We want to sell a cordless pool cleaning robot to people with a small flat-bottomed pool, who now push a brush about by hand. They drop it in, it does the floor alone, and they pull it out and empty it without tools. It should cover up to 50 m² on one charge, run 50 minutes at 30 W, turn back by itself at a wall and not keep running over the same line. It has to hold back sand down to 0.2 mm and take two litres of leaves and dirt.

It works 2 m deep (IP68) in chlorinated water at 4 to 35 °C, and will lie in the sun between runs. Keep it under 400 mm in every direction and 4 kg dry. For shipping it should be no more than 200 mm high, and the buyer can fit something with a screwdriver. People will haul it out full of water, so allow 120 N where they grab it. The water should be gone in 15 seconds, with the dirt still inside. The 12 mm test finger mustn't reach anything that a motor turns. It charges from the 12.6 V, 1 A charger we already stock, which has a 5.5 × 2.1 mm plug.

Plan on 60,000 a year at about €40 ex works. We have our own toolroom, a moulding hall, ultrasonic welding, an assembly line and a test tank. Around us are firms for turning, pressings, die casting, sheet metal, blow moulding, rubber, extrusion, die cutting, springs, circuit boards and battery packs, so pick what suits.

## Design

**What moves it**

The robot has two jobs for 30 W: draw dirt off the floor and travel. Driven wheels are the obvious way. At 16 m/min an 83 mm wheel turns at 61 rpm, so a 4,300 rpm motor needs about 70:1 of gearing and another wet shaft seal, and I still need a pump. At €40 I would rather let the pump do both jobs. Its jet leaves through the top at one end and pushes the robot the other way.

To come back, the jet must change ends. One motor with a diverter needs an actuator and a valve that sand can jam. I take two 540-size brushed motors back to back, each with its own propeller and outlet, and run them in turn. The second motor costs money, but both ends use the same pieces, and the outlet flaps need no drive: the jet opens them, and their weight shuts them.

Each propeller is 43.5 mm across with 32 mm pitch. Without slip it would advance 0.032 × 4,300 / 60 = 2.3 m/s. I estimate 2.1 l/s, a 3.7 N jet and 45 mN m. That is the motor's full rating, so there is no continuous reserve; the peak is 100 mN m. These figures leave out the close vanes and guard ribs that keep fingers off the propeller. They throttle it, which makes it harder to turn, so the controller holds the running current to the motor's rating, and the speed gives way instead. An open flap stands about 25° above level, so the jet also presses the robot down.

**Where the water goes**

Water enters through two slots of 180 × 18 mm across the tray's floor. Over both, 2.1 l/s gives 0.32 m/s. A silicone flap over each slot keeps the dirt in when the motor stops, and a soft TPE blade inboard of each wipes the floor.

A filter tube round the middle, 100 mm across and 45 mm high, would have only 140 cm² of cloth. A flat sheet over the whole tray has about 550 cm² between its ribs, so water crosses it at roughly 4 cm/s. I use polyester with 180 µm openings, moulded into a PP frame. The frame lies between the two halves of the body on a 4 mm foam seal, squeezed to 2.7 mm, which also keeps the latches loaded.

When the robot is lifted, two 60 mm silicone discs under the tray bend open. Screens of the same cloth lie above them, so nearly all the dirt stays inside.

**Turning back at a wall**

A bump switch at each end needs moving bumpers and sealed leads. I let the handle do the sensing. It is PP, which floats, and it swings 42° each way on the dome. Drag lays it back under way; when the robot stops, it rises. A lever on one pivot carries a magnet past a Hall sensor inside the sealed pod, so nothing passes through the wall. The magnet moves 2 × 14.5 × sin 21° = 10.4 mm from upright to stop. PP lifts only about a tenth of its own weight, so the pivots must run freely.

To avoid repeating a line, a small guide wheel sits at each end, 1.5 mm higher than the main wheels. The jet rocks the body onto one of them for each way of travel. Their forks are set by hand in 7.5° steps up to 15°, so the way out and the way back can be different curves.

**One dry box**

Motors, battery and board share one pod of PBT-GF30, chosen for stiffness and low water uptake. At 2 m the pressure is 20 kPa, which pushes the lid and end caps onto their seats. The 2 mm seals lie in 1.55 mm of depth, a squeeze of 22%. Each shaft leaves through two lip seals with grease between them.

A post from the pod runs down through the filter into a well in the tray. Switch, charging socket and two water electrodes sit on a plate at its foot. They are fitted and wired on the bench before the plate is welded on. No lead leaves the pod. The price is that the owner turns the robot over to charge it. Three notches, 2 mm wide, in the well's edge let its air out into the tray, so water reaches the electrodes. Vents through the seal round the post would do that too, but they would draw sand from the floor past the cloth.

Three 18650 cells give 11.1 × 2.6 = 28.9 Wh, or 58 minutes at 30 W. The battery, switch, charger, electrode and lamp leads each have their own kind of plug. Only the motors share one, and swapping those just starts the robot the other way.

**Lifting it full**

Of the 120 N, the robot is 35 N and the rest is water. With 60 N at each leg, 89 mm from the middle, the handle's bow sees 5,340 N mm. Its 3.8 mm web alone, 48 mm deep, has a modulus of 1,460 mm³, so the stress is 3.7 MPa. The pivots push up into solid halves of their bearings in the dome, so the screws of the caps below don't carry the lift.

Eight screws join dome and rim, and two latches clamp the rim to the tray. If the latches took all 120 N, each of their four 3 mm pins would see 30 N, or 4 MPa in shear, before the foam's push is added. Set down full, each main wheel puts 60 N on its 10 mm stainless pin, 18.5 mm from the tray wall: 11 MPa.

The sealed pod would leave the robot too light in water, so two stainless bars of 40 × 75 × 10 mm lie in the tray, about 230 g each. Steel is the cheap way to get weight low down.

**Sixty thousand a year**

At this volume moulds pay for nearly every rigid piece. Dome, rim, tray and latches are ASA for the sun; the ducts are hidden, so ABS will do. The dome's bosses and bearings all open downward, which allows a two-plate mould. The tray needs slides for its axle and latch-pin holes. Wheels are PP with TPE moulded over them, and guide wheels are acetal on stainless pins. The foam seal, rubber flaps and cloth are die cut, and the scraper is extruded and cut to length. Motors, O-rings, shaft seals, pins, clips, screws, cells and connectors are bought.

The pod is built and leak-tested first, then screwed into the upturned dome with its ducts. Pivot arms, caps and rim follow. The tray takes its flaps, weights, drains, scrapers and wheels; the filter is laid in and the latches close the body. The handle is held by two screws, and comes off for the carton.

**Against the brief**

- Size: met, 349 × 342 × 330 mm against 400. Packed height: met, about 175 mm against 200 with the handle off; the buyer fits it with two screws.
- Dry mass: met, 3.6 kg against 4.
- 50 minutes at 30 W: to be tested. The pack's rating gives 58 minutes, but a diode in the charging line leaves the cells a little short of full, and with 13% of the capacity gone this is missed. What the diode, cold and age take has to be worked out; past 13%, the pack needs cells of higher capacity. The actual draw is to be tested.
- 50 m²: to be tested. At an estimated 16 m/min, a 180 mm slot passes over 144 m² in 50 minutes.
- Turning back and varied tracks: to be tested, since the handle's lift is small; its moment has to be worked out against the pivots' friction.
- Sand of 0.2 mm: missed for a small share of the water. The 180 µm cloth holds it back, but the six air slots in the dome and the gaps round the shut outlet flap let an estimated few per cent of the flow past the cloth. The slots and flap gaps lie 14 cm up or higher, where such sand soon sinks; how much still enters there has to be measured. This stays open: the slots need float valves, which shut under water but let air in when the robot is lifted, and the flaps soft edges. The well's air leaves through the tray and the cloth, so sinking, water reaching the electrodes and draining in 15 s have to be tested with the cloth wet. Its wet openings can hold air back up to about 1.6 kPa, or 16 cm of water, so the tray needs an air valve too.
- Two litres: met. The tray is roughly 300 × 280 × 45 mm, 3.8 l, and its fittings and corners take about one.
- Emptying without tools: met, with two latches and a lift-out filter.
- 2 m and IP68: to be tested on every unit. Chlorine, sun and 4 to 35 °C: to be tested. The motor's 10 W of heat in 35 °C water, and the sun's, must first be calculated against the cells' limit.
- 120 N: to be tested. The sections above are lightly stressed, but I haven't calculated the latch lips and screw bosses, nor the foam's push on the latches; that must be done before release.
- Draining in 15 s: to be tested; I estimate 9 s if air enters freely. Keeping the dirt inside: missed for about 1% of the water. The well's notches have some 12 mm² clear below the seal and pass about 8 ml/s, so roughly 70 ml of the 8.7 l runs out past the screens, with any dirt under 2 mm that is in it. Each notch needs a small flap that shuts toward the well.
- Test finger: met. The widest gap between the outlet's six vanes is 4.9 mm, and between the guard's 26 ribs 4.8 mm. Gaps just under 12 mm would keep out the brief's finger, but a small child's test finger is only 5.6 mm thick. The controller also stops the motors out of water, but that doesn't help a child in the pool. The small finger has 0.7 mm too little room; whether the thin vanes spring apart when it is pushed is to be tested, and if so a rib must tie them. The thrust that the narrow gaps cost has to be measured, as well as the motor's load, since a throttled propeller is harder to turn and the motor has no reserve.
- Stock charger: met, with a 5.5 × 2.1 mm socket rated for 12.6 V and 3 A.
- €40: not costed; pieces, moulds and labour are still to be priced. Ungeared motors, common ends and steel weights serve it.

The slots stop about 80 mm short of a side wall and 110 mm short of an end wall, so those strips rely on suction alone; if a test shows too little, the slots must be longer and lie nearer the ends. The weight left in water, about 0.3 kg, is also an estimate; too little and the wheels lose their grip on the course, so it has to be summed piece by piece and the bars sized to it.

design.py (build123d, millimetres) builds the pieces and their assembly, and ends with product, the parts list, where each made piece names the folder of its shop programs. Its other words: bodies: what moves as one, the first standing still; joins: how the copies of a body hold; joints: a tree, each at 0 in the pose drawn; after: joints that move first; holds_by: the pair that keeps a setting, or hand, or load; lifted: off the floor for this move; stops: copies that meet at the end of a range; followers: pushed along until they touch; rolls: how it runs on the floor; cables: drawn only; order: each copy with the way it comes from, and how far; show: about six seconds of the product at work; comes_out: pulls right out; along: threaded on before the wire is fixed; flexes: a piece that bends as the hinge; limbs: a latch, tab or flap that bends as part of its piece; yearly: how many are made in a year; spec: the ratings, loads, sizes and flows of such a product; drives: what moves each axis. Part 1 of 3:

FILE: design.py
"""Cordless jet-driven pool floor cleaner. X is the way of travel; the origin lies on the floor under the main axle."""

import functools
import math

from build123d import *


LENGTH, WIDTH, HEIGHT = 349, 342, 330
SHELL, WALL = 3.5, 3
DRAFT, LEAST_DRAFT = 1, 0.6
PLAY = 0.2
GATE_ROOM, DOME_GATE = 0.6, 8  # room for what is left of a gate, and the width of the dome's

# Screws: clearance hole, pilot hole and boss for each size
SMALL_HOLE, SMALL_PILOT, SMALL_BOSS = 3.2, 2.3, 6
SCREW_HOLE, SCREW_PILOT, SCREW_BOSS = 3.9, 2.8, 7.2
WASHER_D, WASHER_THICK = 14, 0.8  # captive on its screw
SHAFT_CLIP, GUIDE_CLIP, AXLE_CLIP = (2.3, 6, 0.6), (3.2, 7, 0.6), (8, 16, 1)  # DIN 6799: groove, outside and thickness

# Outlines from above: half length, half width, corner radius
END_RADIUS, SIDE_RADIUS = 480, 2000
RIM_PLAN = (LENGTH / 2, 165.5, 88)
DOME_PLAN = (159, 147, 68)
TRAY_PLAN = (156, 146.5, 70)

# Main wheels
WHEEL_D, WHEEL_WIDTH, WHEEL_Y = 83, 26, 143
AXLE_Z = WHEEL_D / 2
AXLE_D, AXLE_GRIP, AXLE_HEAD, HUB_LENGTH, HUB_PROUD = 10, 49, (13, 2), 17, 2.5
SPOKES, POCKET_DEPTH, TYRE_THICK, TREAD_GROOVES = 6, 12, 2.8, 30
CAP_D, CAP_Z = 21, 24.5
CAP_SEAT_D, HOOK_WIDTH, HOOK_BARB, HOOK_Z = 16, 5, 0.5, 19.9

# Dome: the crown, and how far the roof falls to the ends and sides (square and fourth-power terms)
DECK_Z, CROWN_Z = 83, 170.5
END_FALL, SIDE_FALL, CORNER_LIFT = (57, 23), (16, 42), 34
SKIRT_DRAFT = 3
SPINE_RISE, SPINE_END, SPINE_HALF, SPINE_BLEND = 5, 155, 66.5, 5
CHANNEL_END, CHANNEL_HALF, CHANNEL_DEPTH = 125, 47.5, 5
PANEL_X, PANEL_Y, PANEL_WALL = 47.5, 46, 2.5
POCKET_Z = 157
PANEL_POSTS, PANEL_SPIGOT = [(x, y) for x in (-30, 30) for y in (-30, 30)], 4.6
VENT_X, VENT_LENGTH = (-28, 0, 28), 24
DIAMOND_X, DIAMOND_PITCH, DIAMOND_LONG, DIAMOND_WIDE = 56, 12.8, 6, 6.4
RIM_SCREWS = {(sx * x, sy * y): z for x, y, z in ((137, 48, 93), (82, 126, 104)) for sx in (-1, 1) for sy in (-1, 1)}  # place and height of each tower

# Outlet flaps, measured down the slope from their upper edge
FLAP_TOP_X, FLAP_FOOT_X, FLAP_HALF, FLAP_WALL = 71.5, 108, 19.2, 2.5
FLAP_HINGE, FLAP_PIN_D, FLAP_OPENS = (5.5, -3.5), 3.6, 55
SEAT_DEPTH, VANES, FLAP_STOPS = 5.5, (-15, -9, -3, 3, 9, 15), (-13, 13)  # the vanes' gaps keep out a small child's finger of 5.6

# Bumper rim
RIM_Z, BAND_TOP_Z = 50, 74
SHELF = [(75.9, 0, -1.0), (77.3, 0, -2.3), (78.1, 0, -4.2), (78.5, 0.42, 0), (79.0, 0.58, 0), (79.8, 0.74, 0), (81.2, 0.89, 0), (DECK_Z, 1, 0.3)]
ARCH_OPENING, ARCH_R, ARCH_FLARE_R, ARCH_FACE_Y, ARCH_FLARE_Y = 46.5, 55.5, 68, 166.5, 157
SEAL_INSET, RIM_RIBS = 10, (8, 22, 36, 50)

# Latches
LATCH_THICK, LATCH_INNER_R, LATCH_OUTER_R = 3, 54, 64
LATCH_SHOULDER_X, LATCH_SHOULDER_Z, LATCH_FOOT_X = 64.5, 81.3, (61, 75)
LATCH_PIN_Y, LATCH_PIN_Z, LATCH_PIN_D, LATCH_EYE_R = 165.5, 44.5, 3, 4
LIP_Y, LIP_WALL, LIP_CORNER = 157.5, 2.3, 4
LIP_LEAD, BARB, BARB_Y, BARB_ANGLE = 1, 0.6, 159.5, 65
LATCH_OPENS, LATCH_SWING, CATCH_SPREAD, CATCH_WIDTH, CATCH_THICK = 90, 120, 9, 14, 0.9
GUSSETS = (12, 24, 30, 36, 48)
LUG_X, LUG_THICK, LUG_RIB_Y, LUG_TOP_Z = (58.5, 77.5), 4, 159.6, 48
LATCH_PIN_LENGTH = 22

# Handle
LEG_Y, LEG_WIDTH, FOOT_Z, FOOT_THICK, BLADE_THICK = 89, 16, 160, 15, 20
HANDLE_OUTSIDE = [(97, FOOT_Z), (98, 180), (98.2, 197), (97.3, 220), (94.8, 245), (90, 273), (83.5, 292), (72, 307.5), (53.5, 319), (29, 327), (0, HEIGHT)]
HANDLE_INSIDE = [(86.2, 175), (86.5, 192), (85, 211), (80.5, 232), (75.7, 249), (69.3, 259.5), (60, 267), (44.5, 274), (23, 280), (0, 282)]
RIB_SLOPE, RIB_PITCH, RIB_Z, RIB_COUNT, RIB_HEIGHT = 44, 31.6, 113, 9, 4.6
SCREW_Z, PAD_X = 151, 11.5
PIVOT_Z, TRUNNION_D, TONGUE, TONGUE_Z, HANDLE_SWING = 122, 12, (12, 11), 142, 42
SLOT_WIDTH, PIVOT_SCREW_X = 17.6, 33
MAGNET, MAGNET_SUNK, LEVER_R, LEVER_Y, LEVER_THICK, TRUNNION_CORE = (12.7, 6.35), 0.8, 14.5, 66, 9, 8.2

# Tray
TRAY_Z, TRAY_DRAFTS = 14, (6, 3, 1)  # drafts of the tub, of the bulges' sides, and of bays and flats
BULGE, BULGE_HALF = 4, 97
BAY_HALF, BAY_Y, BAY_CORNER = 48.5, 137.5, 5
NICHE_HALF, NICHE_TOP_Z, NICHE_FLAT = 25, 43, 28
TRAY_TOP_Z, NICHE_X, NICHE_ROOF_Z = 63.3, 115, 47.7
WELL_D, FLOOR_RIB, BEAM_WIDTH, BEAM_TOP_Z, PYLON_TOP_Z = 57, (204, 119), 24, 31, 52.5
INLET_X, INLET_WIDTH, INLET_LENGTH, INLET_TOP_Z, INLET_OPENS = 53, 18, 180, 38, 60
BAR_X, BAR_PITCH, INLET_FLAP, INLET_FLAP_THICK, SPIGOT = 67, 56, (33, 188), 1.5, (4.6, 1.25)
DRAIN_AT, DRAIN_D, DRAIN_Z, DRAIN_WINDOW, DRAIN_SPOKES, DRAIN_VALVE, DRAIN_SPIGOT = (108, 64), 62, 16.5, (16, 54), 12, (60, 1), 0.8
DRAIN_MESH = (59, 10)  # outside and hole
SCRAPER_X, SCRAPER_HEAD, SCRAPER_DEPTH, SCRAPER_BLADE = 39, 4, 7, (1.3, 0.6)
WEIGHT_AT, WEIGHT, WEIGHT_PITCH, WEIGHT_HOLE, WEIGHT_Z = (100, -69), (40, 75, 10), 50, 8.5, 20

# Guide wheels
GUIDE_X, GUIDE_D, GUIDE_DRUM_D, GUIDE_DISC, GUIDE_PIN_D, FORK_GAP, FORK_LEG = 141, 40, 30, (-8.5, -5), 4, 22, 3.5
# They stand higher than the main wheels, so the body rocks onto one of them for each way of travel, and each way has its own curve
GUIDE_LIFT, STEM_D, STEM_BOSS_Z, STEM_PLAY = 1.5, 11, 57, 0.15
STEER, STEER_STEP, LEAF, BRIDGE_HALF, RIDGE = 15, 7.5, (24, 8, 1.2), 9, 0.9

# Filter
FILTER_THICK, MESH_THICK, MESH_INSET, WINDOW_INSET, MESH_HOLE, FILTER_RIBS = 3, 0.3, 15, 18.5, 70, (50, 46)
FILTER_TAB = (336, 40)  # over both tabs, and their width
FOAM_FREE, FOAM_FITTED, FOAM_GROOVE, GROMMET_D = 4, 2.7, (-0.6, 3.6), 61  # the groove's walls, inward from the tray's edge
WELL_VENTS, WELL_VENT = 3, (2, 8)  # notches in the well's edge: width, and depth to below the post seal's skirt

# Power unit
JET_Z, BARREL_X, BARREL_BORE = 106, 56, 40.3
POD_X, POD_Y, POD_CORNER, POD_Z, POD_TOP_Z, POD_FLANGE, LID_TOP_Z = 46, 64, 15, 96, 137, 4, 146
LID_SCREWS = [(sx * x, sy * y) for x, y in ((52.5, 41), (22, 70.5)) for sx in (-1, 1) for sy in (-1, 1)]
POD_SCREWS = [(x, y) for x in (-55, 55) for y in (-58, 58)]
CORD, GROOVE_WIDTH, GROOVE_DEPTH, RING_LEAD = 2, 2.7, 1.55, 2.3
NECK_D, NECK_Z, POST_D, POST_Z, PLATE_D, PLATE_RIM_Z = 62, 72, 53, 24, 51.5, 29.5
SWITCH_AT, SOCKET_AT, ELECTRODES = (-9, 0), (12.5, 0), [(3, -16.5), (3, 16.5)]
COLLAR_BORE, COLLAR_LENGTH, TAG = 12, 7, (6.5, 0.5, 8)
PLUG_THICK, STRAP, STRAP_ANGLE, STRAP_EYE = 2, (25, 5, 1.2), 43, 8
SWITCH_D, SWITCH_DEPTH, SOCKET_D, SOCKET_DEPTH = 16, 27, 8, 14
BOARD_CORNERS, BATTERY_PAD, TERMINAL = (7, 2), (50, 20, 10), (8, 10)
BOARD, BOARD_Y, BOARD_Z, BOARD_HOLES = (76, 35, 1.6), -42, 112, [(-33.5, 13), (33.5, 13), (-29, -12.5), (29, -12.5)]
POWER_PLUGS = {"back motor": (-24, 8), "switch": (-6, 8), "battery": (14.5, 8), "front motor": (24.5, 8)}
SIGNAL_PLUGS = {"electrodes": (-16, 8.5), "charger": (4.7, 8.5), "lamp": (-33, 3)}
# JST plugs by series and ways: the distance between the two poles in use, and the size when mated. Only the motors, whose pins are alike, share a kind
VH2, VH3, NV2, POWER_PIN_HOLE = (3.96, (7.9, 8.5, 16.5)), (7.92, (11.8, 8.5, 16.5)), (5, (10, 8.5, 17.5)), 1.7
XH2, PH2, PH3 = (2.5, (7.4, 5.8, 9.8)), (2, (5.9, 4.5, 8)), (4, (7.9, 4.5, 8))
PLUG_KINDS = {"back motor": VH2, "front motor": VH2, "switch": VH3, "battery": NV2, "charger": XH2, "electrodes": PH2, "lamp": PH3}
CELL_D, PACK_LENGTH, PACK_Y, PACK_Z = 18.4, 68, 41.5, 101.6  # three 18650 cells
MOTOR_D, MOTOR_LENGTH, MOTOR_PILOT, MOTOR_HOLES, SHAFT_D, SHAFT_LENGTH = 35.8, 50, 13, 25, 4, 27.5  # 540-size motor
ARMATURE_D, SHAFT_END_D, SEAL_D, SEAL_WIDTH, SEAL_Z, SEAL_GRIP = 23, 3, 10, 4, 4.7, 0.3
CAP_PLATE_R, EAR_R, EAR_ANGLES = 29.5, 33.5, (60, 120, 240, 300)
PROPELLER_D, PROPELLER_PITCH, BLADES, PROPELLER_X, SHAFT_FLAT = 43.5, 32, 3, 70.5, 1
GUARD_LENGTH, GUARD_FLANGE, GUARD_R, GUARD_WINDOW, SHROUD_D, GUARD_RIBS = 23, 2.5, 26.65, 11.8, 49.4, 26
DUCT_X, DUCT_HALF, DUCT_WALL, DUCT_EAR, DUCT_EAR_Z = (63.5, 82.5, 112), 29.5, 2.5, (90, 36), 123

FILTER_Z = TRAY_TOP_Z + FOAM_FITTED
FILTER_TOP_Z = FILTER_Z + FILTER_THICK
FLOOR_Z = TRAY_Z + SHELL
SHELF_Z = JET_Z + 28
AXLE_HEAD_Y = WHEEL_Y + HUB_LENGTH + 0.3
PYLON_Y = AXLE_HEAD_Y - AXLE_GRIP + 0.5
GUIDE_Z = GUIDE_D / 2 + GUIDE_LIFT
BRIDGE_Z = NICHE_ROOF_Z
LEAF_Z = BRIDGE_Z - 0.4
SEALS_END_Z = SEAL_Z + 2 * SEAL_WIDTH
LATCH_Y = WIDTH / 2 - LATCH_THICK
EARS = [(EAR_R * math.cos(math.radians(a)), EAR_R * math.sin(math.radians(a))) for a in EAR_ANGLES]
BAR_POSTS = [(BAR_X, (k - 1.5) * BAR_PITCH) for k in range(4)]
WEIGHT_SCREWS = [(WEIGHT_AT[0], WEIGHT_AT[1] + k * WEIGHT_PITCH / 2) for k in (-1, 1)]
PLUG_PLACE = Pos(*SOCKET_AT, POST_Z - COLLAR_LENGTH) * Rot(0, 0, STRAP_ANGLE)
STRAP_AT = tuple((PLUG_PLACE * Pos(-STRAP[0], 0)).position)[:2]
HALF_TURN = (Location(), Rot(0, 0, 180))
UNDER = (Align.CENTER, Align.CENTER, Align.MAX)
OVER = (Align.CENTER, Align.CENTER, Align.MIN)


def tan(degrees):
    return math.tan(math.radians(degrees))


def polar(r, degrees):
    return r * math.cos(math.radians(degrees)), r * math.sin(math.radians(degrees))


def twice(*shapes):
    """The shapes, and the same turned half round about Z."""
    return [turn * shape for turn in HALF_TURN for shape in shapes]


def peg(d, z0, z1, at=(0, 0), draft=DRAFT):
    """A round boss or core pin: d across at z0, narrowing toward z1 (widening, if the draft is negative)."""
    height = abs(z1 - z0)
    plane = Plane((*at, z0), (1, 0, 0), (0, 0, z1 - z0))
    return Solid.make_cone(d / 2, d / 2 - height * tan(draft), height, plane) if draft else Solid.make_cylinder(d / 2, height, plane)


def pilot(d, z0, z1, at=(0, 0)):
    """The cored hole of a tapping screw, open at z0."""
    return peg(d + 0.1, z0, z1, at, LEAST_DRAFT)


def oblong(length, width, r, z, at=(0, 0)):
    wire = Wire.make_rect(length, width)
    return Pos(*at, z) * (wire.fillet_2d(r, wire.vertices()) if r > 0 else wire)


def pad(length, width, r, z0, z1, at=(0, 0), draft=DRAFT):
    """A rib, pad or pocket with corners of radius r: full size at z0, narrowing toward z1."""
    lean = abs(z1 - z0) * tan(draft)
    return Solid.make_loft([oblong(length, width, r, z0, at), oblong(length - 2 * lean, width - 2 * lean, r and r - lean, z1, at)], ruled=True)


def prism(points, plane, start, end):
    """A polygon on the plane, drawn out along the plane's normal."""
    return Solid.extrude(plane.offset(start) * Face(Wire.make_polygon(points)), plane.z_dir * (end - start))


def turned(points):
    """A polygon of (radius, height), revolved about Z."""
    return Solid.revolve(Plane.XZ * Face(Wire.make_polygon(points)), 360, Axis.Z)


def outline(plan, z, grow=0):
    """The body's outline at a height: bowed ends and sides, joined by round corners."""
    a, b, r = plan
    end, side = Vector(a - END_RADIUS, 0), Vector(0, b - SIDE_RADIUS)
    apart = (side - end).length
    along = ((END_RADIUS - r) ** 2 - (SIDE_RADIUS - r) ** 2 + apart**2) / (2 * apart)
    way = (side - end) / apart
    centre = end + way * along + Vector(-way.Y, way.X) * math.sqrt((END_RADIUS - r) ** 2 - along**2)
    u, v = (centre - end).normalized(), (centre - side).normalized()
    p, m, q = (centre + w * (r + grow) for w in (u, (u + v).normalized(), v))
    half = [(p.X, -p.Y), (a + grow, 0), (p.X, p.Y), (m.X, m.Y), (q.X, q.Y), (0, b + grow), (-q.X, q.Y), (-m.X, m.Y)]
    points = [(s * x, s * y, z) for s in (1, -1) for x, y in half]
    return Wire([Edge.make_three_point_arc(points[k], points[k + 1], points[(k + 2) % 16]) for k in range(0, 16, 2)])


def hull(plan, z0, z1, grow=0, draft=DRAFT):
    """The outline drawn from z0 to z1, narrowing toward z1."""
    return Solid.make_loft([outline(plan, z0, grow), outline(plan, z1, grow - abs(z1 - z0) * tan(draft))], ruled=True)


def arch(r, foot_z, blend, y, reach=1, bottom_z=RIM_Z, spread=10):
    """The outline of a wheel arch at y: an arc about the axle that blends into a level foot at each side."""
    rise = foot_z + blend - AXLE_Z
    x = math.sqrt((r + blend) ** 2 - rise**2)
    angle = math.degrees(math.atan2(rise, x))
    touch, middle = polar(r, angle), polar(blend, 225 + angle / 2)
    right = [(touch[0], AXLE_Z + touch[1]), (x + middle[0], foot_z + blend + middle[1]), (x, foot_z), (x + reach, foot_z), (x + reach + spread, bottom_z)]
    a, b = ([Vector(s * u, y, v) for u, v in right] for s in (1, -1))
    return Wire([Edge.make_three_point_arc(b[0], (0, y, AXLE_Z + r), a[0]), Edge.make_three_point_arc(*a[:3]), Edge.make_line(a[2], a[3]), Edge.make_line(a[3], a[4]),
                 Edge.make_line(a[4], b[4]), Edge.make_line(b[4], b[3]), Edge.make_line(b[3], b[2]), Edge.make_three_point_arc(*b[2::-1])])


def axle_frame(y):
    """Z runs out along the axle from y; X stays."""
    return Pos(0, y, AXLE_Z) * Rot(-90, 0, 0)


# ---------------------------------------------------------------- dome


def roof_z(x, y):
    u, v = (x / 160) ** 2, (y / DOME_PLAN[1]) ** 2
    return CROWN_Z - END_FALL[0] * u - END_FALL[1] * u * u - SIDE_FALL[0] * v - SIDE_FALL[1] * v * v + CORNER_LIFT * u * v * v


def spine_z(x, y):
    return roof_z(x, y) + SPINE_RISE * max(1 - (x / SPINE_END) ** 4, 0) ** 2


def channel_z(x, y):
    return spine_z(x, y) - 1 - CHANNEL_DEPTH * x * x / (x * x + 65**2)


def beneath(height, depth, x, y):
    """The point that lies a wall's depth under a surface."""
    slope_x, slope_y = height(x + 0.5, y) - height(x - 0.5, y), height(x, y + 0.5) - height(x, y - 0.5)
    return Vector(x, y, height(x, y) - depth * math.hypot(1, slope_x, slope_y))


def across(height, depth, x, y0, y1):
    return Edge.make_spline([beneath(height, depth, x, y0 + (y1 - y0) * k / 8) for k in range(9)], parameters=list(range(9)))


def blend(start, way_in, end, way_out):
    reach = (end - start).length / 3
    return Edge.make_bezier(start, start + way_in * reach, end - way_out * reach, end)


@functools.cache
def under_roof(depth):
    """All that lies under the dome's roof with its raised spine."""
    sections, edge = [], DOME_PLAN[1] + 3
    for x in range(-165, 166, 15):
        half = SPINE_HALF - 4 * (x / SPINE_END) ** 2 - depth * 0.4
        left, middle, right = across(roof_z, depth, x, -edge, -half - SPINE_BLEND), across(spine_z, depth, x, -half, half), across(roof_z, depth, x, half + SPINE_BLEND, edge)
        steps = [blend(a @ 1, a % 1, b @ 0, b % 0) for a, b in ((left, middle), (middle, right))]
        base = Wire.make_polygon([right @ 1, (x, edge, 20), (x, -edge, 20), left @ 0], close=False)
        sections.append(Wire([left, steps[0], middle, steps[1], right, *base.edges()]))
    return Solid.make_loft(sections)


@functools.cache
def over_channel(depth):
    """All that lies over the channel along the spine, which runs out level at both ends."""
    sections, end = [], CHANNEL_END - depth / 3
    for k in range(-10, 11):
        x = end * k / 10
        half = CHANNEL_HALF - 6 * (x / CHANNEL_END) ** 2 + depth * 0.45
        floor = across(channel_z, depth, x, -half, half)
        a, b = floor @ 0, floor @ 1
        right = Edge.make_bezier(b, b + (floor % 1) * 4, b + Vector(0, 4.5, 2), b + Vector(0, 9, 16))
        left = Edge.make_bezier(a + Vector(0, -9, 16), a + Vector(0, -4.5, 2), a - (floor % 0) * 4, a)
        sections.append(Wire([left, floor, right, Edge.make_line(right @ 1, left @ 0)]))
    ends = [Solid.extrude(Face(sections[k]), (s * 22, 0, 0)) for k, s in ((0, -1), (-1, 1))]
    return Solid.make_loft(sections).fuse(*ends)


FLAP_DROP = channel_z(FLAP_TOP_X, 0) - channel_z(FLAP_FOOT_X, 0)
FLAP_LENGTH = math.hypot(FLAP_FOOT_X - FLAP_TOP_X, FLAP_DROP)
FLAP_SLOPE = math.degrees(math.atan2(FLAP_DROP, FLAP_FOOT_X - FLAP_TOP_X))
FLAP_FRAME = Pos(FLAP_TOP_X, 0, channel_z(FLAP_TOP_X, 0)) * Rot(0, FLAP_SLOPE, 0)
FLAP_AXIS = (FLAP_FRAME * Pos(FLAP_HINGE[0], 0, FLAP_HINGE[1])).position


def over_seat():
    """All that lies over the sloping face on which an outlet duct meets the dome."""
    return FLAP_FRAME * Solid.make_box(160, 120, 60, Plane((-60, -60, -SEAT_DEPTH)))


def handle_slot(grow):
    """The V-shaped well of a handle leg; its sloping ends stop the handle."""
    sections = []
    for z in (PIVOT_Z - 0.5 * (grow == 0), 175):
        half = (PAD_X + grow) / math.cos(math.radians(HANDLE_SWING)) + (z - PIVOT_Z) * tan(HANDLE_SWING)
        sections.append(oblong(2 * half, SLOT_WIDTH + 2 * grow + 2 * (z - PIVOT_Z) * tan(1.5), 2 + grow, z, (0, LEG_Y)))
    return Solid.make_loft(sections, ruled=True)


def flap_window():
    """The opening for a flap, relieved under its upper edge, and the seats of the flap's pins."""
    top, foot = (FLAP_FRAME * Pos(-0.8, 0, -0.3)).position.X, FLAP_FOOT_X + 0.4
    through = pad(foot - top, 2 * FLAP_HALF + 1, 2.5, 165, 128, ((top + foot) / 2, 0), draft=-0.01)
    relief = FLAP_FRAME * pad(13, 2 * FLAP_HALF + 0.8, 1, -0.6, -8, (5.2, 0), draft=0)
    r, half = FLAP_PIN_D / 2 + PLAY, DUCT_HALF + 1
    seat = Solid.make_cylinder(r, 2 * half, Plane(FLAP_AXIS + (0, -half, 0), (1, 0, 0), (0, 1, 0)))
    mouth = Solid.make_box(2 * r, 2 * half, 5, Plane(FLAP_AXIS + (-r, -half, -5)))
    return [through, relief, seat, mouth]


def diamond_grooves():
    """The band of diamonds at one end of the panel, each of four short grooves."""
    grooves, slant = [], math.degrees(math.atan2(DIAMOND_WIDE, DIAMOND_LONG))
    for k in range(-8, 8):
        y = (k + 0.5) * DIAMOND_PITCH / 2
        for side in (-1, 1):
            x = DIAMOND_X + side * DIAMOND_LONG / 2.4
            tilt = math.degrees(math.atan(channel_z(x - 0.5, y) - channel_z(x + 0.5, y)))
            grooves.append(Pos(x, y, channel_z(x, y)) * Rot(0, tilt, 0) * Rot(0, 0, slant * side * (1 if k % 2 else -1)) * pad(5.4, 1.1, 0, -0.8, 1.2, draft=-16))
    return grooves


def wheel_arch_gap():
    return Solid.extrude(Face(arch(ARCH_FLARE_R, DECK_Z - 1, 10, 130)), (0, 30, 0))


@functools.cache
def make_dome():
    with BuildPart() as room:
        add(under_roof(SHELL))
        add(hull(DOME_PLAN, DECK_Z - 1, 180, -SHELL, SKIRT_DRAFT), mode=Mode.INTERSECT)
        add(over_channel(SHELL), mode=Mode.SUBTRACT)
        add(pad(2 * (PANEL_X + WALL), 2 * (PANEL_Y + WALL), 6, POCKET_Z - WALL, 180, draft=-DRAFT), mode=Mode.SUBTRACT)
        add(twice(handle_slot(WALL)), mode=Mode.SUBTRACT)
        # Seat round each outlet
        back, _, front = DUCT_X
        seat = pad(front - back, 2 * DUCT_HALF, 7, 125, 165, ((back + front) / 2, 0), -0.5) - pad(front - back - 5, 2 * DUCT_HALF - 5, 4.5, 125, 165, ((back + front) / 2, 0), 0.5)
        add(twice(seat & over_seat()), mode=Mode.SUBTRACT)
        # Screw bosses for rim, power unit, ducts and pivot caps
        bosses = [(at, z, roof_z) for at, z in RIM_SCREWS.items()] + [(at, POD_TOP_Z, spine_z) for at in POD_SCREWS]
        bosses += [((sx * DUCT_EAR[0], sy * DUCT_EAR[1]), DUCT_EAR_Z + WALL, channel_z) for sx in (-1, 1) for sy in (-1, 1)]
        pivots = [(x, y) for x in (-PIVOT_SCREW_X, PIVOT_SCREW_X) for y in (-LEG_Y, LEG_Y)]
        add([peg(SCREW_BOSS, z, height(*at) + 4, at, -LEAST_DRAFT) for at, z, height in bosses] + [peg(SCREW_BOSS, PIVOT_Z, 146, at, -LEAST_DRAFT) for at in pivots], mode=Mode.SUBTRACT)
        # Webs that brace the power unit's bosses
        webs = [((12, 1.6), (x + math.copysign(7, x), y)) for x, y in POD_SCREWS] + [((1.6, 12), (x, y + math.copysign(7, y))) for x, y in POD_SCREWS]
        add([pad(*size, 0, POD_TOP_Z + 4, 175, at, -LEAST_DRAFT) for size, at in webs], mode=Mode.SUBTRACT)
    with BuildPart() as dome:
        add(under_roof(0))
        add(hull(DOME_PLAN, DECK_Z, 180, 0, SKIRT_DRAFT), mode=Mode.INTERSECT)
        add(over_channel(0), mode=Mode.SUBTRACT)
        add(room.part, mode=Mode.SUBTRACT)
        add(twice(wheel_arch_gap(), handle_slot(0)), mode=Mode.SUBTRACT)
        # Pocket for the panel, with air vents along its sides
        add(pad(2 * PANEL_X + 0.3, 2 * PANEL_Y + 0.3, 3, POCKET_Z, 180, draft=-DRAFT), mode=Mode.SUBTRACT)
        for length, foot_z in ((VENT_LENGTH, POCKET_Z), (VENT_LENGTH / 3, POCKET_Z - WALL - 1)):
            add([pad(length, 2.4, 0, foot_z, 180, (x, s * (PANEL_Y - 0.1)), -DRAFT) for x in VENT_X for s in (-1, 1)], mode=Mode.SUBTRACT)
        add(twice(*flap_window()), mode=Mode.SUBTRACT)
        add(twice(*diamond_grooves()), mode=Mode.SUBTRACT)
        # Upper halves of the handle's bearings, and screw holes
        with Locations((0, LEG_Y, PIVOT_Z), (0, -LEG_Y, PIVOT_Z)):
            Cylinder(TRUNNION_D / 2 + PLAY, SLOT_WIDTH + 4 * WALL, rotation=(90, 0, 0), mode=Mode.SUBTRACT)
        holes = [pilot(SCREW_PILOT, z, beneath(height, SHELL - 0.3, *at).Z, at) for at, z, height in bosses]
        holes += [pilot(SCREW_PILOT, PIVOT_Z, PIVOT_Z + 15, at) for at in pivots] + [peg(PANEL_SPIGOT + 0.1, POCKET_Z - WALL, POCKET_Z, at, 0) for at in PANEL_POSTS]
        add(holes, mode=Mode.SUBTRACT)
    return dome.part


def make_top_panel():
    """The spigots of its four posts go through the floor of the dome's pocket, and are welded from inside."""
    with BuildPart() as panel:
        add(pad(2 * PANEL_X, 2 * PANEL_Y, 3, POCKET_Z, 182, draft=0))
        add(over_channel(PANEL_WALL), mode=Mode.INTERSECT)
        add([peg(SMALL_BOSS, POCKET_Z, channel_z(*at) - 1, at, -DRAFT) for at in PANEL_POSTS])
        add([peg(PANEL_SPIGOT, POCKET_Z, POCKET_Z - WALL, at) for at in PANEL_POSTS])
        add(over_channel(-0.2), mode=Mode.SUBTRACT)
        add([peg(PANEL_SPIGOT - 2, POCKET_Z - WALL, channel_z(*at) - WALL, at, LEAST_DRAFT) for at in PANEL_POSTS], mode=Mode.SUBTRACT)
    return panel.part


def make_outlet_flap():
    """X runs down the slope from the flap's upper edge."""
    back = FLAP_FRAME.inverse()
    s, n = FLAP_HINGE
    with BuildPart() as flap:
        add(pad(FLAP_LENGTH - 0.7, 2 * FLAP_HALF, 2.5, -4, 3, (FLAP_LENGTH / 2 + 0.35, 0), 0))
        add(back * over_channel(FLAP_WALL), mode=Mode.INTERSECT)
        add(back * over_channel(0), mode=Mode.SUBTRACT)
        # Lip that shuts on the duct's vanes, and hinge pins
        add(pad(1.8, 2 * FLAP_HALF - 6, 0, -1.5, -SEAT_DEPTH, (FLAP_LENGTH - 1.6, 0)))
        for side in (-1, 1):
            add(pad(FLAP_PIN_D + 0.6, 2.4, 0, -1, n, (s, side * (FLAP_HALF - 1.2)), 0))
            with Locations((s, side * (FLAP_HALF + DUCT_HALF - 2.4) / 2, n)):
                Cylinder(FLAP_PIN_D / 2, DUCT_HALF - FLAP_HALF + 2.4, rotation=(90, 0, 0))
    return flap.part


# ---------------------------------------------------------------- rim and latches


def shelf_plan(share):
    return tuple(a + (b - a) * share for a, b in zip(RIM_PLAN, DOME_PLAN))


def wheel_arch(depth):
    """The hood over a wheel: a band that flares up to the dome's edge."""
    rise, run = ARCH_FLARE_R - ARCH_R, ARCH_FLARE_Y - DOME_PLAN[1] + 0.5
    flare = []
    for k in range(5):
        out, up = math.sin(math.radians(19 * k)) / math.sin(math.radians(76)), (1 - math.cos(math.radians(19 * k))) / (1 - math.cos(math.radians(76)))
        flare.append(arch(ARCH_R + rise * up - depth, 77.3 + (DECK_Z - 78.3) * up - depth, 10 + depth, ARCH_FLARE_Y - run * out - depth * k / 4, bottom_z=RIM_Z - depth))
    hood = Solid.make_loft(flare).fuse(Solid.extrude(Face(flare[0]), (0, 14, 0)), Solid.extrude(Face(flare[-1]), (0, -16, 0)))
    return hood - prism([(ARCH_FACE_Y - depth, RIM_Z - 5), (180, RIM_Z - 5), (180, 120), (ARCH_FACE_Y - depth - 74 * tan(0.7), 120)], Plane.YZ, -90, 90)


def arch_sector(points, spread):
    """A polygon of (radius, y), swung about the axle to each side of the top."""
    section = Face(Wire.make_polygon([(0, y, AXLE_Z + r) for r, y in points]))
    axle = Axis((0, 0, AXLE_Z), (0, 1, 0))
    return Solid.revolve(section.rotate(axle, -spread), 2 * spread, axle)


def catch_face(rise, play=0):
    """The radius and y of a point on the face that holds a latch's barb."""
    return ARCH_R + rise, BARB_Y + rise / tan(BARB_ANGLE) - play


@functools.cache
def make_bumper_rim():
    band_lean = -(BAND_TOP_Z - RIM_Z) * tan(1.3)
    skirt = hull(DOME_PLAN, FILTER_TOP_Z, 120, -SEAL_INSET, -0.6)
    with BuildPart() as channel:
        add(Solid.make_loft([outline(RIM_PLAN, RIM_Z - 1, 0.1 - SHELL), outline(RIM_PLAN, BAND_TOP_Z - 1, band_lean - SHELL), outline(RIM_PLAN, 74.7, -5.6), outline(shelf_plan(0.7), 75.8),
                             outline(shelf_plan(0.95), 77.5, -1), outline(DOME_PLAN, DECK_Z - WALL, -2.6)], ruled=True))
        add(twice(wheel_arch(WALL)))
        add(skirt, mode=Mode.SUBTRACT)
        # Ribs across the channel
        add([Rot(0, 0, a) * pad(60, 1.8, 0, FILTER_TOP_Z + 1, DECK_Z, (175, 0), -DRAFT) for k in RIM_RIBS for a in (k, -k, 180 + k, 180 - k)], mode=Mode.SUBTRACT)
    with BuildPart() as rim:
        add(hull(RIM_PLAN, RIM_Z, BAND_TOP_Z, 0, 1.3))
        add(Solid.make_loft([outline(RIM_PLAN, BAND_TOP_Z, band_lean)] + [outline(shelf_plan(share), z, grow) for z, share, grow in SHELF]))
        # Lip that centres the dome
        add(hull(DOME_PLAN, DECK_Z, DECK_Z + 3, -SHELL - 0.35, SKIRT_DRAFT) - hull(DOME_PLAN, DECK_Z, DECK_Z + 3, -SHELL - 2.3, -DRAFT))
        # Relief under the dome's gate, at both ends since the dome fits either way round
        add(twice(pad(2 * SHELL, DOME_GATE + 2, 0, DECK_Z - GATE_ROOM, DECK_Z + 0.5, (DOME_PLAN[0], 0), -DRAFT)), mode=Mode.SUBTRACT)
        add(twice(wheel_arch(0)))
        add(channel.part, mode=Mode.SUBTRACT)
        add([hull(DOME_PLAN, DECK_Z, z, -SEAL_INSET - 2.8, -0.6) for z in (RIM_Z, 120)], mode=Mode.SUBTRACT)
        add(twice(axle_frame(150) * peg(2 * ARCH_OPENING, 0, 25, draft=0)), mode=Mode.SUBTRACT)
        add(twice(arch_sector([(ARCH_R - 0.9, LIP_Y - 0.3), catch_face(-0.9), catch_face(0.9), (ARCH_R + 0.9, LIP_Y - 0.4)], CATCH_SPREAD)), mode=Mode.SUBTRACT)
        # Hollow towers for the dome's screws
        add([peg(14.5, DECK_Z - WALL, z, at, 2) for at, z in RIM_SCREWS.items()])
        add([pad(9, 13, 0, DECK_Z - WALL, DECK_Z, (x + math.copysign(4.2, x), y), 0) if abs(x) > abs(y) else pad(13, 9, 0, DECK_Z - WALL, DECK_Z, (x, y + math.copysign(4.2, y)), 0) for x, y in RIM_SCREWS])
        add([cut for at, z in RIM_SCREWS.items() for cut in (peg(9, DECK_Z - WALL, z - WALL, at, 2), peg(SCREW_HOLE, z - WALL, z, at, 0))], mode=Mode.SUBTRACT)
    return rim.part


def pin_mouths(d, x):
    """The lead-ins of a latch's two pin holes, in faces at x and -x."""
    return [Pos(0, LATCH_PIN_Y, LATCH_PIN_Z) * Rot(0, side * 90, 0) * turned([(0, x - 0.6), (d / 2, x - 0.6), (d / 2 + 0.5, x + 0.3), (0, x + 0.3)]) for side in (-1, 1)]


def make_latch():
    inner, outer = LATCH_FOOT_X
    foot_z, lip_z = LATCH_PIN_Z - LATCH_EYE_R, LATCH_SHOULDER_Z - LIP_WALL
    legs = [(-outer, foot_z), (outer, foot_z), (LATCH_SHOULDER_X, LATCH_SHOULDER_Z - 3), (LATCH_SHOULDER_X - 1.5, LATCH_SHOULDER_Z + 0.01), (45, 112), (-45, 112),
            (1.5 - LATCH_SHOULDER_X, LATCH_SHOULDER_Z + 0.01), (-LATCH_SHOULDER_X, LATCH_SHOULDER_Z - 3)]
    with BuildPart() as latch:
        add(Solid.extrude(Face(arch(LATCH_OUTER_R, LATCH_SHOULDER_Z, 12, LATCH_Y, 30, 30)), (0, LATCH_THICK, 0)))
        add(prism(legs, Plane.XZ, -WIDTH, 0), mode=Mode.INTERSECT)
        add(axle_frame(LATCH_Y) * peg(2 * LATCH_INNER_R, 0, LATCH_THICK, draft=0), mode=Mode.SUBTRACT)
        add(prism([(-inner, 30), (inner, 30), (inner, RIM_Z), (inner - 10, RIM_Z + 3), (10 - inner, RIM_Z + 3), (-inner, RIM_Z)], Plane.XZ, -WIDTH, 0), mode=Mode.SUBTRACT)
        chamfer(latch.faces().sort_by(Axis.Y)[-1].edges(), 0.7)
        # Lip over the rim's arch, with its barb and gussets; its lead-in draws the rim down on the filter's seal
        lean = (LATCH_Y - LIP_Y) * tan(0.7)
        top = Solid.make_loft([arch(ARCH_R + LIP_WALL - d, LATCH_SHOULDER_Z - 0.1 - d, 10 - LIP_WALL + d, y, 30, 30) for y, d in ((LATCH_Y, 0), (LIP_Y, lean))], ruled=True)
        under = Solid.make_loft([arch(ARCH_R + d, lip_z + d, 10 - d, y, 35, 20) for y, d in ((LATCH_Y, 0), (LIP_Y + 2.5, lean), (LIP_Y, LIP_LEAD))], ruled=True)
        back = axle_frame(LATCH_Y)
        plan = Wire.make_polygon([(s * (LATCH_SHOULDER_X - 1.7 - d), y, 30) for s, y, d in ((1, LATCH_Y + 9, -0.15), (1, LIP_Y - 0.5, 0.2), (-1, LIP_Y - 0.5, 0.2), (-1, LATCH_Y + 9, -0.15))])
        add((top - under) & Solid.extrude(Face(plan.fillet_2d(LIP_CORNER, plan.vertices())), (0, 0, 90)))
        add(back * pad(CATCH_WIDTH + 3, 10, 0, 0, -15, (0, -ARCH_R), -DRAFT), mode=Mode.SUBTRACT)
        r, tip = ARCH_R + 0.5, ARCH_R - BARB
        tongue = [(r + CATCH_THICK, LIP_Y), (r, LIP_Y), (tip, LIP_Y + 1.2), catch_face(-BARB, 0.15), catch_face(0.5, 0.15), (r - 0.1, LATCH_Y), (r + CATCH_THICK + 0.12, LATCH_Y)]
        add(arch_sector(tongue, CATCH_SPREAD) & (back * pad(CATCH_WIDTH, 10, 0, 0, -15, (0, -ARCH_R))))
        gusset = prism([(LATCH_Y, AXLE_Z + ARCH_R + 1), (LATCH_Y, AXLE_Z + ARCH_R + 5), (LATCH_Y - 6, AXLE_Z + ARCH_R + 1)], Plane.YZ, -0.8, 0.8)
        add([gusset.rotate(Axis((0, 0, AXLE_Z), (0, 1, 0)), side * a) for a in GUSSETS for side in (-1, 1)])
        # Eyes for the hinge pins
        with BuildSketch(Plane.YZ, mode=Mode.PRIVATE) as eye:
            with Locations((LATCH_PIN_Y, LATCH_PIN_Z)):
                Circle(LATCH_EYE_R - 0.3)
            Polygon((LATCH_Y, foot_z + 0.1), (LATCH_Y, LATCH_PIN_Z + LATCH_EYE_R - 0.1), (LATCH_PIN_Y, LATCH_PIN_Z + LATCH_EYE_R - 0.25), (LATCH_PIN_Y, foot_z + 0.25), align=None)
        bar = Solid.extrude(Plane.YZ.offset(-outer) * eye.sketch_local.face(), (2 * outer, 0, 0))
        add([bar & (back * pad(outer - inner - 1.8, 30, 0, 0, -15, (side * ((inner + outer) / 2 - 0.4), 0))) for side in (-1, 1)])
        with Locations((0, LATCH_PIN_Y, LATCH_PIN_Z)):
            Cylinder(LATCH_PIN_D / 2 + 0.1, 2 * outer, rotation=(0, 90, 0), mode=Mode.SUBTRACT)
        add(pin_mouths(LATCH_PIN_D + 0.2, outer - 1.4), mode=Mode.SUBTRACT)
    return latch.part


# ---------------------------------------------------------------- handle


def handle_outline(x, inset):
    """The handle's outline at x, drawn in by inset."""
    def bow(points, way):
        curve = Edge.make_spline([(x, y, z) for y, z in points + [(-y, z) for y, z in points[-2::-1]]])
        spots = [(curve @ (k / 40)) + Vector(way, 0, 0).cross(curve % (k / 40)) * inset for k in range(41)]
        return Edge.make_spline(spots)

    outside, inside = bow(HANDLE_OUTSIDE, 1), bow(HANDLE_INSIDE, -1)
    heel = LEG_Y - LEG_WIDTH / 2 + inset
    feet = [Wire.make_polygon([a, (x, s * heel, a.Z), (x, s * heel, FOOT_Z + 8 - inset / 3), b], close=False) for s, a, b in ((1, outside @ 0, inside @ 0), (-1, outside @ 1, inside @ 1))]
    return Wire([outside, inside, *feet[0].edges(), *feet[1].edges()])


def tongue_core():
    return pad(5, 4.4, 1, TONGUE_Z, FOOT_Z + 0.3, (0, LEG_Y), LEAST_DRAFT)


def make_handle():
    web, rim, half = 1.9, 3.3, BLADE_THICK / 2
    with BuildPart() as front:
        add(Solid.make_loft([handle_outline(0, 0), handle_outline(half, half * tan(1.5))], ruled=True))
        add(prism([(FOOT_THICK / 2, FOOT_Z - 5), (half, HEIGHT + 1), (20, HEIGHT + 1), (20, FOOT_Z - 5)], Plane.XZ, -110, 110), mode=Mode.SUBTRACT)
        pocket = Solid.make_loft([handle_outline(web, rim), handle_outline(half + 1, rim - half * tan(1.5))], ruled=True) & prism([(0, FOOT_Z + rim), (20, FOOT_Z + rim - 0.5), (20, HEIGHT), (0, HEIGHT)], Plane.XZ, -110, 110)
        ribs = [Pos(0, 0, RIB_Z + k * RIB_PITCH) * Rot(RIB_SLOPE, 0, 0) * Rot(0, 90, 0) * pad(1.7, 520, 0, 0, RIB_HEIGHT, draft=2) for k in range(RIB_COUNT)]
        add(pocket.cut(*ribs), mode=Mode.SUBTRACT)
        # The inner edge stands lower than the outer
        window = [(y + 4 * y / LEG_Y, z + 4 * (z > 240)) for y, z in HANDLE_INSIDE]
        lowered = prism([(FOOT_THICK / 2 + 0.6, FOOT_Z + 16), (RIB_HEIGHT + 0.3, FOOT_Z + 70), (RIB_HEIGHT + 0.3, HEIGHT), (20, HEIGHT), (20, FOOT_Z + 16)], Plane.XZ, -110, 110)
        add(lowered & prism(window + [(-y, z) for y, z in window[-2::-1]], Plane.YZ, 0, 20), mode=Mode.SUBTRACT)
        # Tongues that go into the pivot arms
        for side in (-1, 1):
            place = Pos(0, side * LEG_Y, 0) * Rot(0, 90, 0)
            add(place * pad(FOOT_Z - TONGUE_Z + 2, TONGUE[1], 0, 0, TONGUE[0] / 2, (-(FOOT_Z + TONGUE_Z) / 2 - 1, 0), LEAST_DRAFT))
            add(place * peg(SCREW_PILOT, 0, TONGUE[0], (-SCREW_Z, 0), 0), mode=Mode.SUBTRACT)
    with BuildPart() as handle:
        add(twice(front.part))
        add(twice(tongue_core()), mode=Mode.SUBTRACT)
    return handle.part


def arm_socket():
    return pad(TONGUE[0] + 0.5, TONGUE[1] + 0.6, 0, FOOT_Z - PIVOT_Z, TONGUE_Z - PIVOT_Z - 0.5, draft=0.5)


MAGNET_PLACE = Plane.XZ.location * Pos(0, -LEVER_R, LEG_Y - LEVER_Y)


def barb_windows():
    """Cored through the back of a pivot arm's lever, up to the barbs that hold the magnet."""
    return [MAGNET_PLACE * window for window in twice(pad(1.2, 4.2, 0, -MAGNET_SUNK, -LEVER_THICK - 1, (MAGNET[0] / 2 - 0.5, 0), -LEAST_DRAFT))]


def make_pivot_arm():
    """The origin lies on the pivot. A lever on the inner trunnion, toward -Y, swings the magnet past the sensor in the pod."""
    top, half, screw = FOOT_Z - PIVOT_Z, LEG_WIDTH / 2, SCREW_Z - PIVOT_Z
    face = LEG_Y - LEVER_Y
    back, seat, depth = face - LEVER_THICK, MAGNET[0] / 2 + 0.05, MAGNET[1] + MAGNET_SUNK
    with BuildPart() as arm:
        with BuildSketch(Plane.XZ):
            Circle(half - 0.5)
            Polygon((0.5 - half, 0), (half - 0.5, 0), (half, top), (-half, top), align=None)
        extrude(amount=half, both=True)
        with BuildSketch(Plane.XZ.offset(back)):
            Circle(TRUNNION_D / 2 + 0.3)
            Rectangle(6, LEVER_R, align=(Align.CENTER, Align.MAX))
            with Locations((0, -LEVER_R)):
                Circle(seat + 2.2)
        extrude(amount=LEVER_THICK)
        with Locations(Plane.YZ):
            add([pad(back - half, 120, 0, 0, side * 12, (-(back + half) / 2, 0), -LEAST_DRAFT) for side in (-1, 1)], mode=Mode.SUBTRACT)
        # The boss round the screw's tip stops the handle; the head lies on the plain face
        with Locations(Plane.YZ.location * Pos(0, screw, 0)):
            add([peg(11, 7, PAD_X, draft=6), peg(7.4, -7, -half, draft=6)])
        with Locations(Plane.XZ):
            add([peg(TRUNNION_D, half - 1, back + 1, draft=0), peg(TRUNNION_D, -half, -half - 4.5, draft=0.5)])
            add([peg(TRUNNION_CORE, face, half + 0.5, draft=LEAST_DRAFT), peg(TRUNNION_CORE, -half - 4.5, half - 2.5, draft=LEAST_DRAFT)], mode=Mode.SUBTRACT)
            add(pad(11, 16, 1.5, -half, half - 2.5, (0, 9)) - peg(TRUNNION_D + 0.4, -half, half, draft=-DRAFT), mode=Mode.SUBTRACT)
        # Pocket for the magnet, with a barbed finger at each side
        pocket = turned([(0, 0), (seat + 0.3, 0), (seat, -0.5), (seat, -depth), (0, -depth)])
        slits = [pad(20, 1.2, 0, 0, -depth, (0, side * 2.6), 0) for side in (-1, 1)]
        barb = prism([(seat + 0.5, 0), (seat + 0.1, 0), (seat - 0.4, -0.5), (seat - 0.4, -MAGNET_SUNK), (seat + 0.5, -MAGNET_SUNK)], Plane.XZ, -2, 2)
        add([MAGNET_PLACE * cut for cut in (pocket, *slits, *twice(pad(4, 5, 0, 0, -depth, (seat + 3.1, 0), 0)))], mode=Mode.SUBTRACT)
        add([MAGNET_PLACE * shape for shape in twice(barb)])
        add(barb_windows(), mode=Mode.SUBTRACT)
        add(arm_socket(), mode=Mode.SUBTRACT)
        with Locations(Plane.YZ.location * Pos(0, screw, 0)):
            add(peg(SCREW_HOLE - 0.2, -PAD_X, PAD_X, draft=0), mode=Mode.SUBTRACT)
    return arm.part


def make_pivot_cap():
    """The lower half of a handle bearing; the origin lies on the pivot."""
    half, r = SLOT_WIDTH / 2, TRUNNION_D / 2 + PLAY
    with BuildPart() as cap:
        with Locations(Plane.XZ):
            add(turned([(0, -half - 3), (r + 2.5, -half - 3), (LEG_WIDTH / 2 + 3, -half - 2.6), (LEG_WIDTH / 2 + 3, half + 2.6), (r + 2.5, half + 3), (0, half + 3)]))
        Box(40, 40, 20, align=UNDER, mode=Mode.INTERSECT)
        add(pad(2 * PIVOT_SCREW_X + 10, 2 * half + 6.4, 6, 0, -WALL))
        with Locations(Plane.XZ):
            add(turned([(0, -20), (r, -20), (r, -half - 0.1), (LEG_WIDTH / 2 + 0.5, -half), (LEG_WIDTH / 2 + 0.5, half), (r, half + 0.1), (r, 20), (0, 20)]), mode=Mode.SUBTRACT)
        reach = (LEG_WIDTH / 2 + 0.3) / math.cos(math.radians(HANDLE_SWING))
        add(prism([(-reach, 0), (reach, 0), (reach - 5 * tan(HANDLE_SWING), -5), (5 * tan(HANDLE_SWING) - reach, -5)], Plane.XZ, -half, half), mode=Mode.SUBTRACT)
        with GridLocations(2 * PIVOT_SCREW_X, 0, 2, 1):
            Hole(SCREW_HOLE / 2)
    return cap.part

# ---------------------------------------------------------------- tray and what it carries


def tray_hull(z, inset, z0, z1, drafts, r=0):
    """The tray's outline at the height z, drawn in by inset: a tub with a bulge and a flat at each end, and a bay for each wheel.
    It runs from z0 to z1, narrowing by the drafts; r rounds its lower edge."""
    def flat(level, g):
        x, y = TRAY_PLAN[0] + BULGE + 0.6 + g, NICHE_FLAT - g * tan(22.5)
        return Wire.make_polygon([(x, -y, level), (x + 20, -y - 20, level), (x + 20, y + 20, level), (x, y, level)])

    grow, out, lean = ((z - TRAY_Z) * tan(a) - inset for a in TRAY_DRAFTS)
    tub, bulge = (hull(TRAY_PLAN, z0, z1, grow + more, drafts[0]) for more in (0, BULGE))
    if r:
        tub, bulge = (s.fillet(r, s.edges().group_by(Axis.Z)[0]) for s in (tub, bulge))
    bulge &= pad(400, 2 * (BULGE_HALF + out), 0, z0, z1, draft=drafts[1])
    nose = Solid.make_loft([flat(z0, lean), flat(z1, lean - abs(z1 - z0) * tan(drafts[2]))], ruled=True)
    bay = pad(2 * (BAY_HALF - lean), 60 - 2 * lean, BAY_CORNER - lean, z0, z1, (0, BAY_Y + 30), -drafts[2])
    return tub.fuse(bulge).cut(*twice(nose, bay))


@functools.cache
def tray_body(depth):
    """The tray's outside (depth 0) or its room."""
    return tray_hull(TRAY_Z + depth, depth, TRAY_Z + depth, TRAY_TOP_Z + bool(depth), [-a for a in TRAY_DRAFTS], 4.5 - depth)


def niche_mouth():
    """The arch through which a guide wheel shows."""
    half = [(NICHE_HALF + 2.5, TRAY_Z - 1), (NICHE_HALF - 0.6, 17), (20.3, 28), (13, 38)]
    curve = Edge.make_spline([(TRAY_PLAN[0] - 5, y, z) for y, z in half + [(0, NICHE_TOP_Z)] + [(-y, z) for y, z in half[::-1]]])
    return Solid.extrude(Face(Wire([curve, Edge.make_line(curve @ 1, curve @ 0)])), (20, 0, 0))


def detent_ridge(grow):
    """The ridge on a fork's leaf, or grown, a notch for it; the origin lies on the floor under the steering axis."""
    top, top_z = 0.25 + grow / 2, BRIDGE_Z + RIDGE + grow / 2
    foot = top + top_z - LEAF_Z
    return prism([(-foot, LEAF_Z), (foot, LEAF_Z), (top, top_z), (-top, top_z)], Plane.YZ, 0.4 - LEAF[0] - 5 * grow, 3 - LEAF[0] + 5 * grow)


def drain_windows(spokes, z0, z1):
    """The openings between the spokes of a drain."""
    inner, outer = DRAIN_WINDOW
    bars = [Rot(0, 0, 360 * k / spokes) * pad(outer / 2, 2, 0, z0, z1, (outer / 4 + 2, 0), -DRAFT) for k in range(spokes)]
    return peg(outer, z0, z1).cut(peg(inner, z0, z1, draft=-DRAFT), *bars)


def latch_stop():
    """The section of the web between two lugs, on which the heel of the open latch lands."""
    centre = Vector(LATCH_PIN_Y, LATCH_PIN_Z) + polar(LATCH_EYE_R, 270 - LATCH_SWING)
    upper, lower = (centre + polar(reach, -LATCH_SWING) for reach in (1.5, 5.3))
    return [(LUG_RIB_Y - 2.6, TRAY_TOP_Z), (LUG_RIB_Y - 0.4, TRAY_TOP_Z), (LUG_RIB_Y, LUG_TOP_Z), (upper.X + 0.05, LUG_TOP_Z), (upper.X, upper.Y), (lower.X, lower.Y), (LUG_RIB_Y - 2.2, lower.Y)]


@functools.cache
def make_tray():
    inlet, scraper = (INLET_X, 0), (SCRAPER_X, 0)
    niche = lambda grow, z0, z1: pad(80 + 2 * grow, 2 * (NICHE_HALF + grow), 12 + grow, z0, z1, (NICHE_X + 40, 0))
    with BuildPart() as tray:
        add(tray_body(0))
        add(tray_body(SHELL), mode=Mode.SUBTRACT)
        # Floor ribs, open at their ends so that all water runs to the drains
        add(twice(pad(FLOOR_RIB[0], 2, 0, FLOOR_Z + 6, TRAY_Z + 1, (0, FLOOR_RIB[1]), -DRAFT)))
        # Niche for each guide wheel, with its steering bearing, stops and notches
        add(twice(niche(WALL, TRAY_Z + 1, NICHE_ROOF_Z + WALL) & tray_body(SHELL / 2)))
        add(twice(niche(0, TRAY_Z - 1, NICHE_ROOF_Z) & pad(2 * (TRAY_PLAN[0] + BULGE - 2.4), 200, 0, TRAY_Z - 1, 60, draft=DRAFT)), mode=Mode.SUBTRACT)
        add(twice(niche_mouth()), mode=Mode.SUBTRACT)
        add(twice(peg(STEM_D + 5.6, NICHE_ROOF_Z + 1, STEM_BOSS_Z, (GUIDE_X, 0))))
        add(twice(*(Pos(GUIDE_X, 0) * Rot(0, 0, -s * STEER) * pad(7, 2.6, 0, NICHE_ROOF_Z, BRIDGE_Z - WALL, (BRIDGE_HALF + 3.5, s * 12.5), LEAST_DRAFT) for s in (-1, 1))))
        add(twice(peg(STEM_D + 0.3, NICHE_ROOF_Z, STEM_BOSS_Z, (GUIDE_X, 0), 0)), mode=Mode.SUBTRACT)
        steps = round(STEER / STEER_STEP)
        add(twice(*(Pos(GUIDE_X, 0) * Rot(0, 0, k * STEER_STEP) * detent_ridge(0.1) for k in range(-steps, steps + 1))), mode=Mode.SUBTRACT)
        # A hollow beam crosses the floor, and a pylon at each of its ends holds an axle in two walls
        depth, hollow = BAY_Y - PYLON_Y, BEAM_WIDTH - 2 * WALL + 1
        add(pad(BEAM_WIDTH, 2 * PYLON_Y + 2, 0, BEAM_TOP_Z, TRAY_Z + 1, draft=-DRAFT))
        add(twice(pad(BEAM_WIDTH, depth, 0, PYLON_TOP_Z, TRAY_Z + 1, (0, PYLON_Y + depth / 2), -DRAFT) & tray_body(SHELL / 2)))
        add(pad(hollow, 2 * PYLON_Y - 1, 0, TRAY_Z, BEAM_TOP_Z - WALL) - peg(WELL_D + 2 * WALL + 1.8, TRAY_Z, BEAM_TOP_Z, draft=-DRAFT), mode=Mode.SUBTRACT)
        add(twice(pad(hollow, depth - 2 * WALL + 0.5, 1.5, TRAY_Z, PYLON_TOP_Z - WALL, (0, PYLON_Y + depth / 2 - 0.1), LEAST_DRAFT)), mode=Mode.SUBTRACT)
        add(twice(axle_frame(BAY_Y) * peg(AXLE_D + 7, 0, WHEEL_Y - HUB_PROUD - 0.5 - BAY_Y, draft=25)))
        add(twice(axle_frame(PYLON_Y - 1) * turned([(0, 0), (AXLE_D / 2 + 0.05, 0), (AXLE_D / 2 + 0.05, depth + 3), (AXLE_D / 2 + 0.55, depth + 3.6), (0, depth + 3.6)])), mode=Mode.SUBTRACT)
        # Well for the power unit; inlet necks, each with its scraper behind it; bosses
        add(peg(WELL_D + 2 * WALL, TRAY_TOP_Z, TRAY_Z + 1, draft=-DRAFT))
        add(twice(pad(INLET_WIDTH + 5.4, INLET_LENGTH + 5.4, 6, INLET_TOP_Z, TRAY_Z + 1, inlet, -DRAFT),
                  pad(SCRAPER_HEAD + 5, INLET_LENGTH + 5.4, 2, TRAY_Z + SCRAPER_DEPTH + 2.5, TRAY_Z + 1, scraper, -DRAFT)))
        add(twice(*(peg(SMALL_BOSS, INLET_TOP_Z, TRAY_Z + 1, at, -0.5) for at in BAR_POSTS)))
        add(twice(*(peg(SCREW_BOSS, WEIGHT_Z + WEIGHT[2] - 0.6, TRAY_Z + 1, at, -0.5) for at in WEIGHT_SCREWS)))
        add(twice(*(pad(1.8, WEIGHT[1] - 4, 0, WEIGHT_Z, TRAY_Z + 1, (WEIGHT_AT[0] + s * 11, WEIGHT_AT[1]), -DRAFT) for s in (-1, 1))))
        add(peg(WELL_D, TRAY_TOP_Z, TRAY_Z, draft=-DRAFT), mode=Mode.SUBTRACT)
        # Notches in the well's edge let its air out into the tray, under the cloth, so that water rises to the electrodes
        add([Rot(0, 0, 360 * k / WELL_VENTS) * pad(8, WELL_VENT[0], 0, TRAY_TOP_Z, TRAY_TOP_Z - WELL_VENT[1], ((WELL_D + WALL) / 2, 0)) for k in range(WELL_VENTS)], mode=Mode.SUBTRACT)
        add(twice(pad(INLET_WIDTH, INLET_LENGTH, 3.3, INLET_TOP_Z, TRAY_Z, inlet, -DRAFT), pad(SCRAPER_HEAD, INLET_LENGTH - 0.4, 0, TRAY_Z + SCRAPER_DEPTH, TRAY_Z, scraper, -0.5),
                  *(pilot(SMALL_PILOT, INLET_TOP_Z, INLET_TOP_Z - 8, at) for at in BAR_POSTS), *(peg(3.4, TRAY_Z, INLET_TOP_Z - 10.5, at) for at in BAR_POSTS),
                  *(pilot(SCREW_PILOT, WEIGHT_Z + WEIGHT[2], FLOOR_Z - 1, at) for at in WEIGHT_SCREWS)), mode=Mode.SUBTRACT)
        # Drains: a screen lies in a recess over the windows, and a valve under them
        drain = Pos(*DRAIN_AT)
        add(twice(drain * peg(DRAIN_D + 2 * GATE_ROOM, DRAIN_Z, FLOOR_Z + 1, draft=-DRAFT), drain * drain_windows(DRAIN_SPOKES, TRAY_Z, DRAIN_Z), drain * peg(SCREW_BOSS + 0.2, TRAY_Z, DRAIN_Z, draft=0)), mode=Mode.SUBTRACT)
        # Lugs for the latches
        wall_y, rib_y, front_y, lug_z = 144, LUG_RIB_Y, LATCH_PIN_Y + LATCH_EYE_R - 0.5, LUG_TOP_Z
        lug = [(wall_y, TRAY_TOP_Z), (rib_y - 0.4, TRAY_TOP_Z), (rib_y, lug_z), (front_y, lug_z), (front_y - 0.1, LATCH_PIN_Z - 2), (front_y - 2, LATCH_PIN_Z - 4), (rib_y, LATCH_PIN_Z - 4), (wall_y, LATCH_PIN_Z - 8)]
        blades = [prism(lug, Plane.YZ, -100, 100) & pad(LUG_THICK, 60, 0, TRAY_TOP_Z + 1, 30, (side * x, rib_y), LEAST_DRAFT) for x in LUG_X for side in (-1, 1)]
        add(twice(*(blade - tray_body(SHELL / 2) for blade in blades)))
        add(twice(*(prism(latch_stop(), Plane.YZ, side * LUG_X[0], side * LUG_X[1]) for side in (-1, 1))))
        with Locations((0, LATCH_PIN_Y, LATCH_PIN_Z), (0, -LATCH_PIN_Y, LATCH_PIN_Z)):
            Cylinder(LATCH_PIN_D / 2 + 0.05, 200, rotation=(0, 90, 0), mode=Mode.SUBTRACT)
        add(twice(*pin_mouths(LATCH_PIN_D + 0.1, LUG_X[1] + LUG_THICK / 2 - 0.2)), mode=Mode.SUBTRACT)
    return tray.part


def spoke_pocket(grow, z0, z1):
    """The U-shaped pocket between two spokes."""
    def section(z, g):
        return Wire([Edge.make_bezier((42, -18.5 - g, z), (28 - g, -11.5 - g, z), (19.5 - g, -9.5 - g, z), (19.5 - g, 0, z)),
                     Edge.make_bezier((19.5 - g, 0, z), (19.5 - g, 9.5 + g, z), (28 - g, 11.5 + g, z), (42, 18.5 + g, z)), Edge.make_line((42, 18.5 + g, z), (42, -18.5 - g, z))])

    return Solid.make_loft([section(z0, grow), section(z1, grow - abs(z1 - z0) * tan(2))], ruled=True)


def hook_window():
    """Cored from the wheel's inner face; its end is the ledge for a hook of the hub cap."""
    inner, outer = CAP_SEAT_D / 2 - 0.15, CAP_SEAT_D / 2 + 1.1
    section = [(inner, HOOK_Z), (outer, HOOK_Z), (outer + 0.4, -5), (inner - 0.55, -5), (inner - 0.25, HUB_LENGTH)]
    return turned(section) & pad(12, HOOK_WIDTH + 1, 0, HOOK_Z, -5, (inner, 0), -DRAFT)
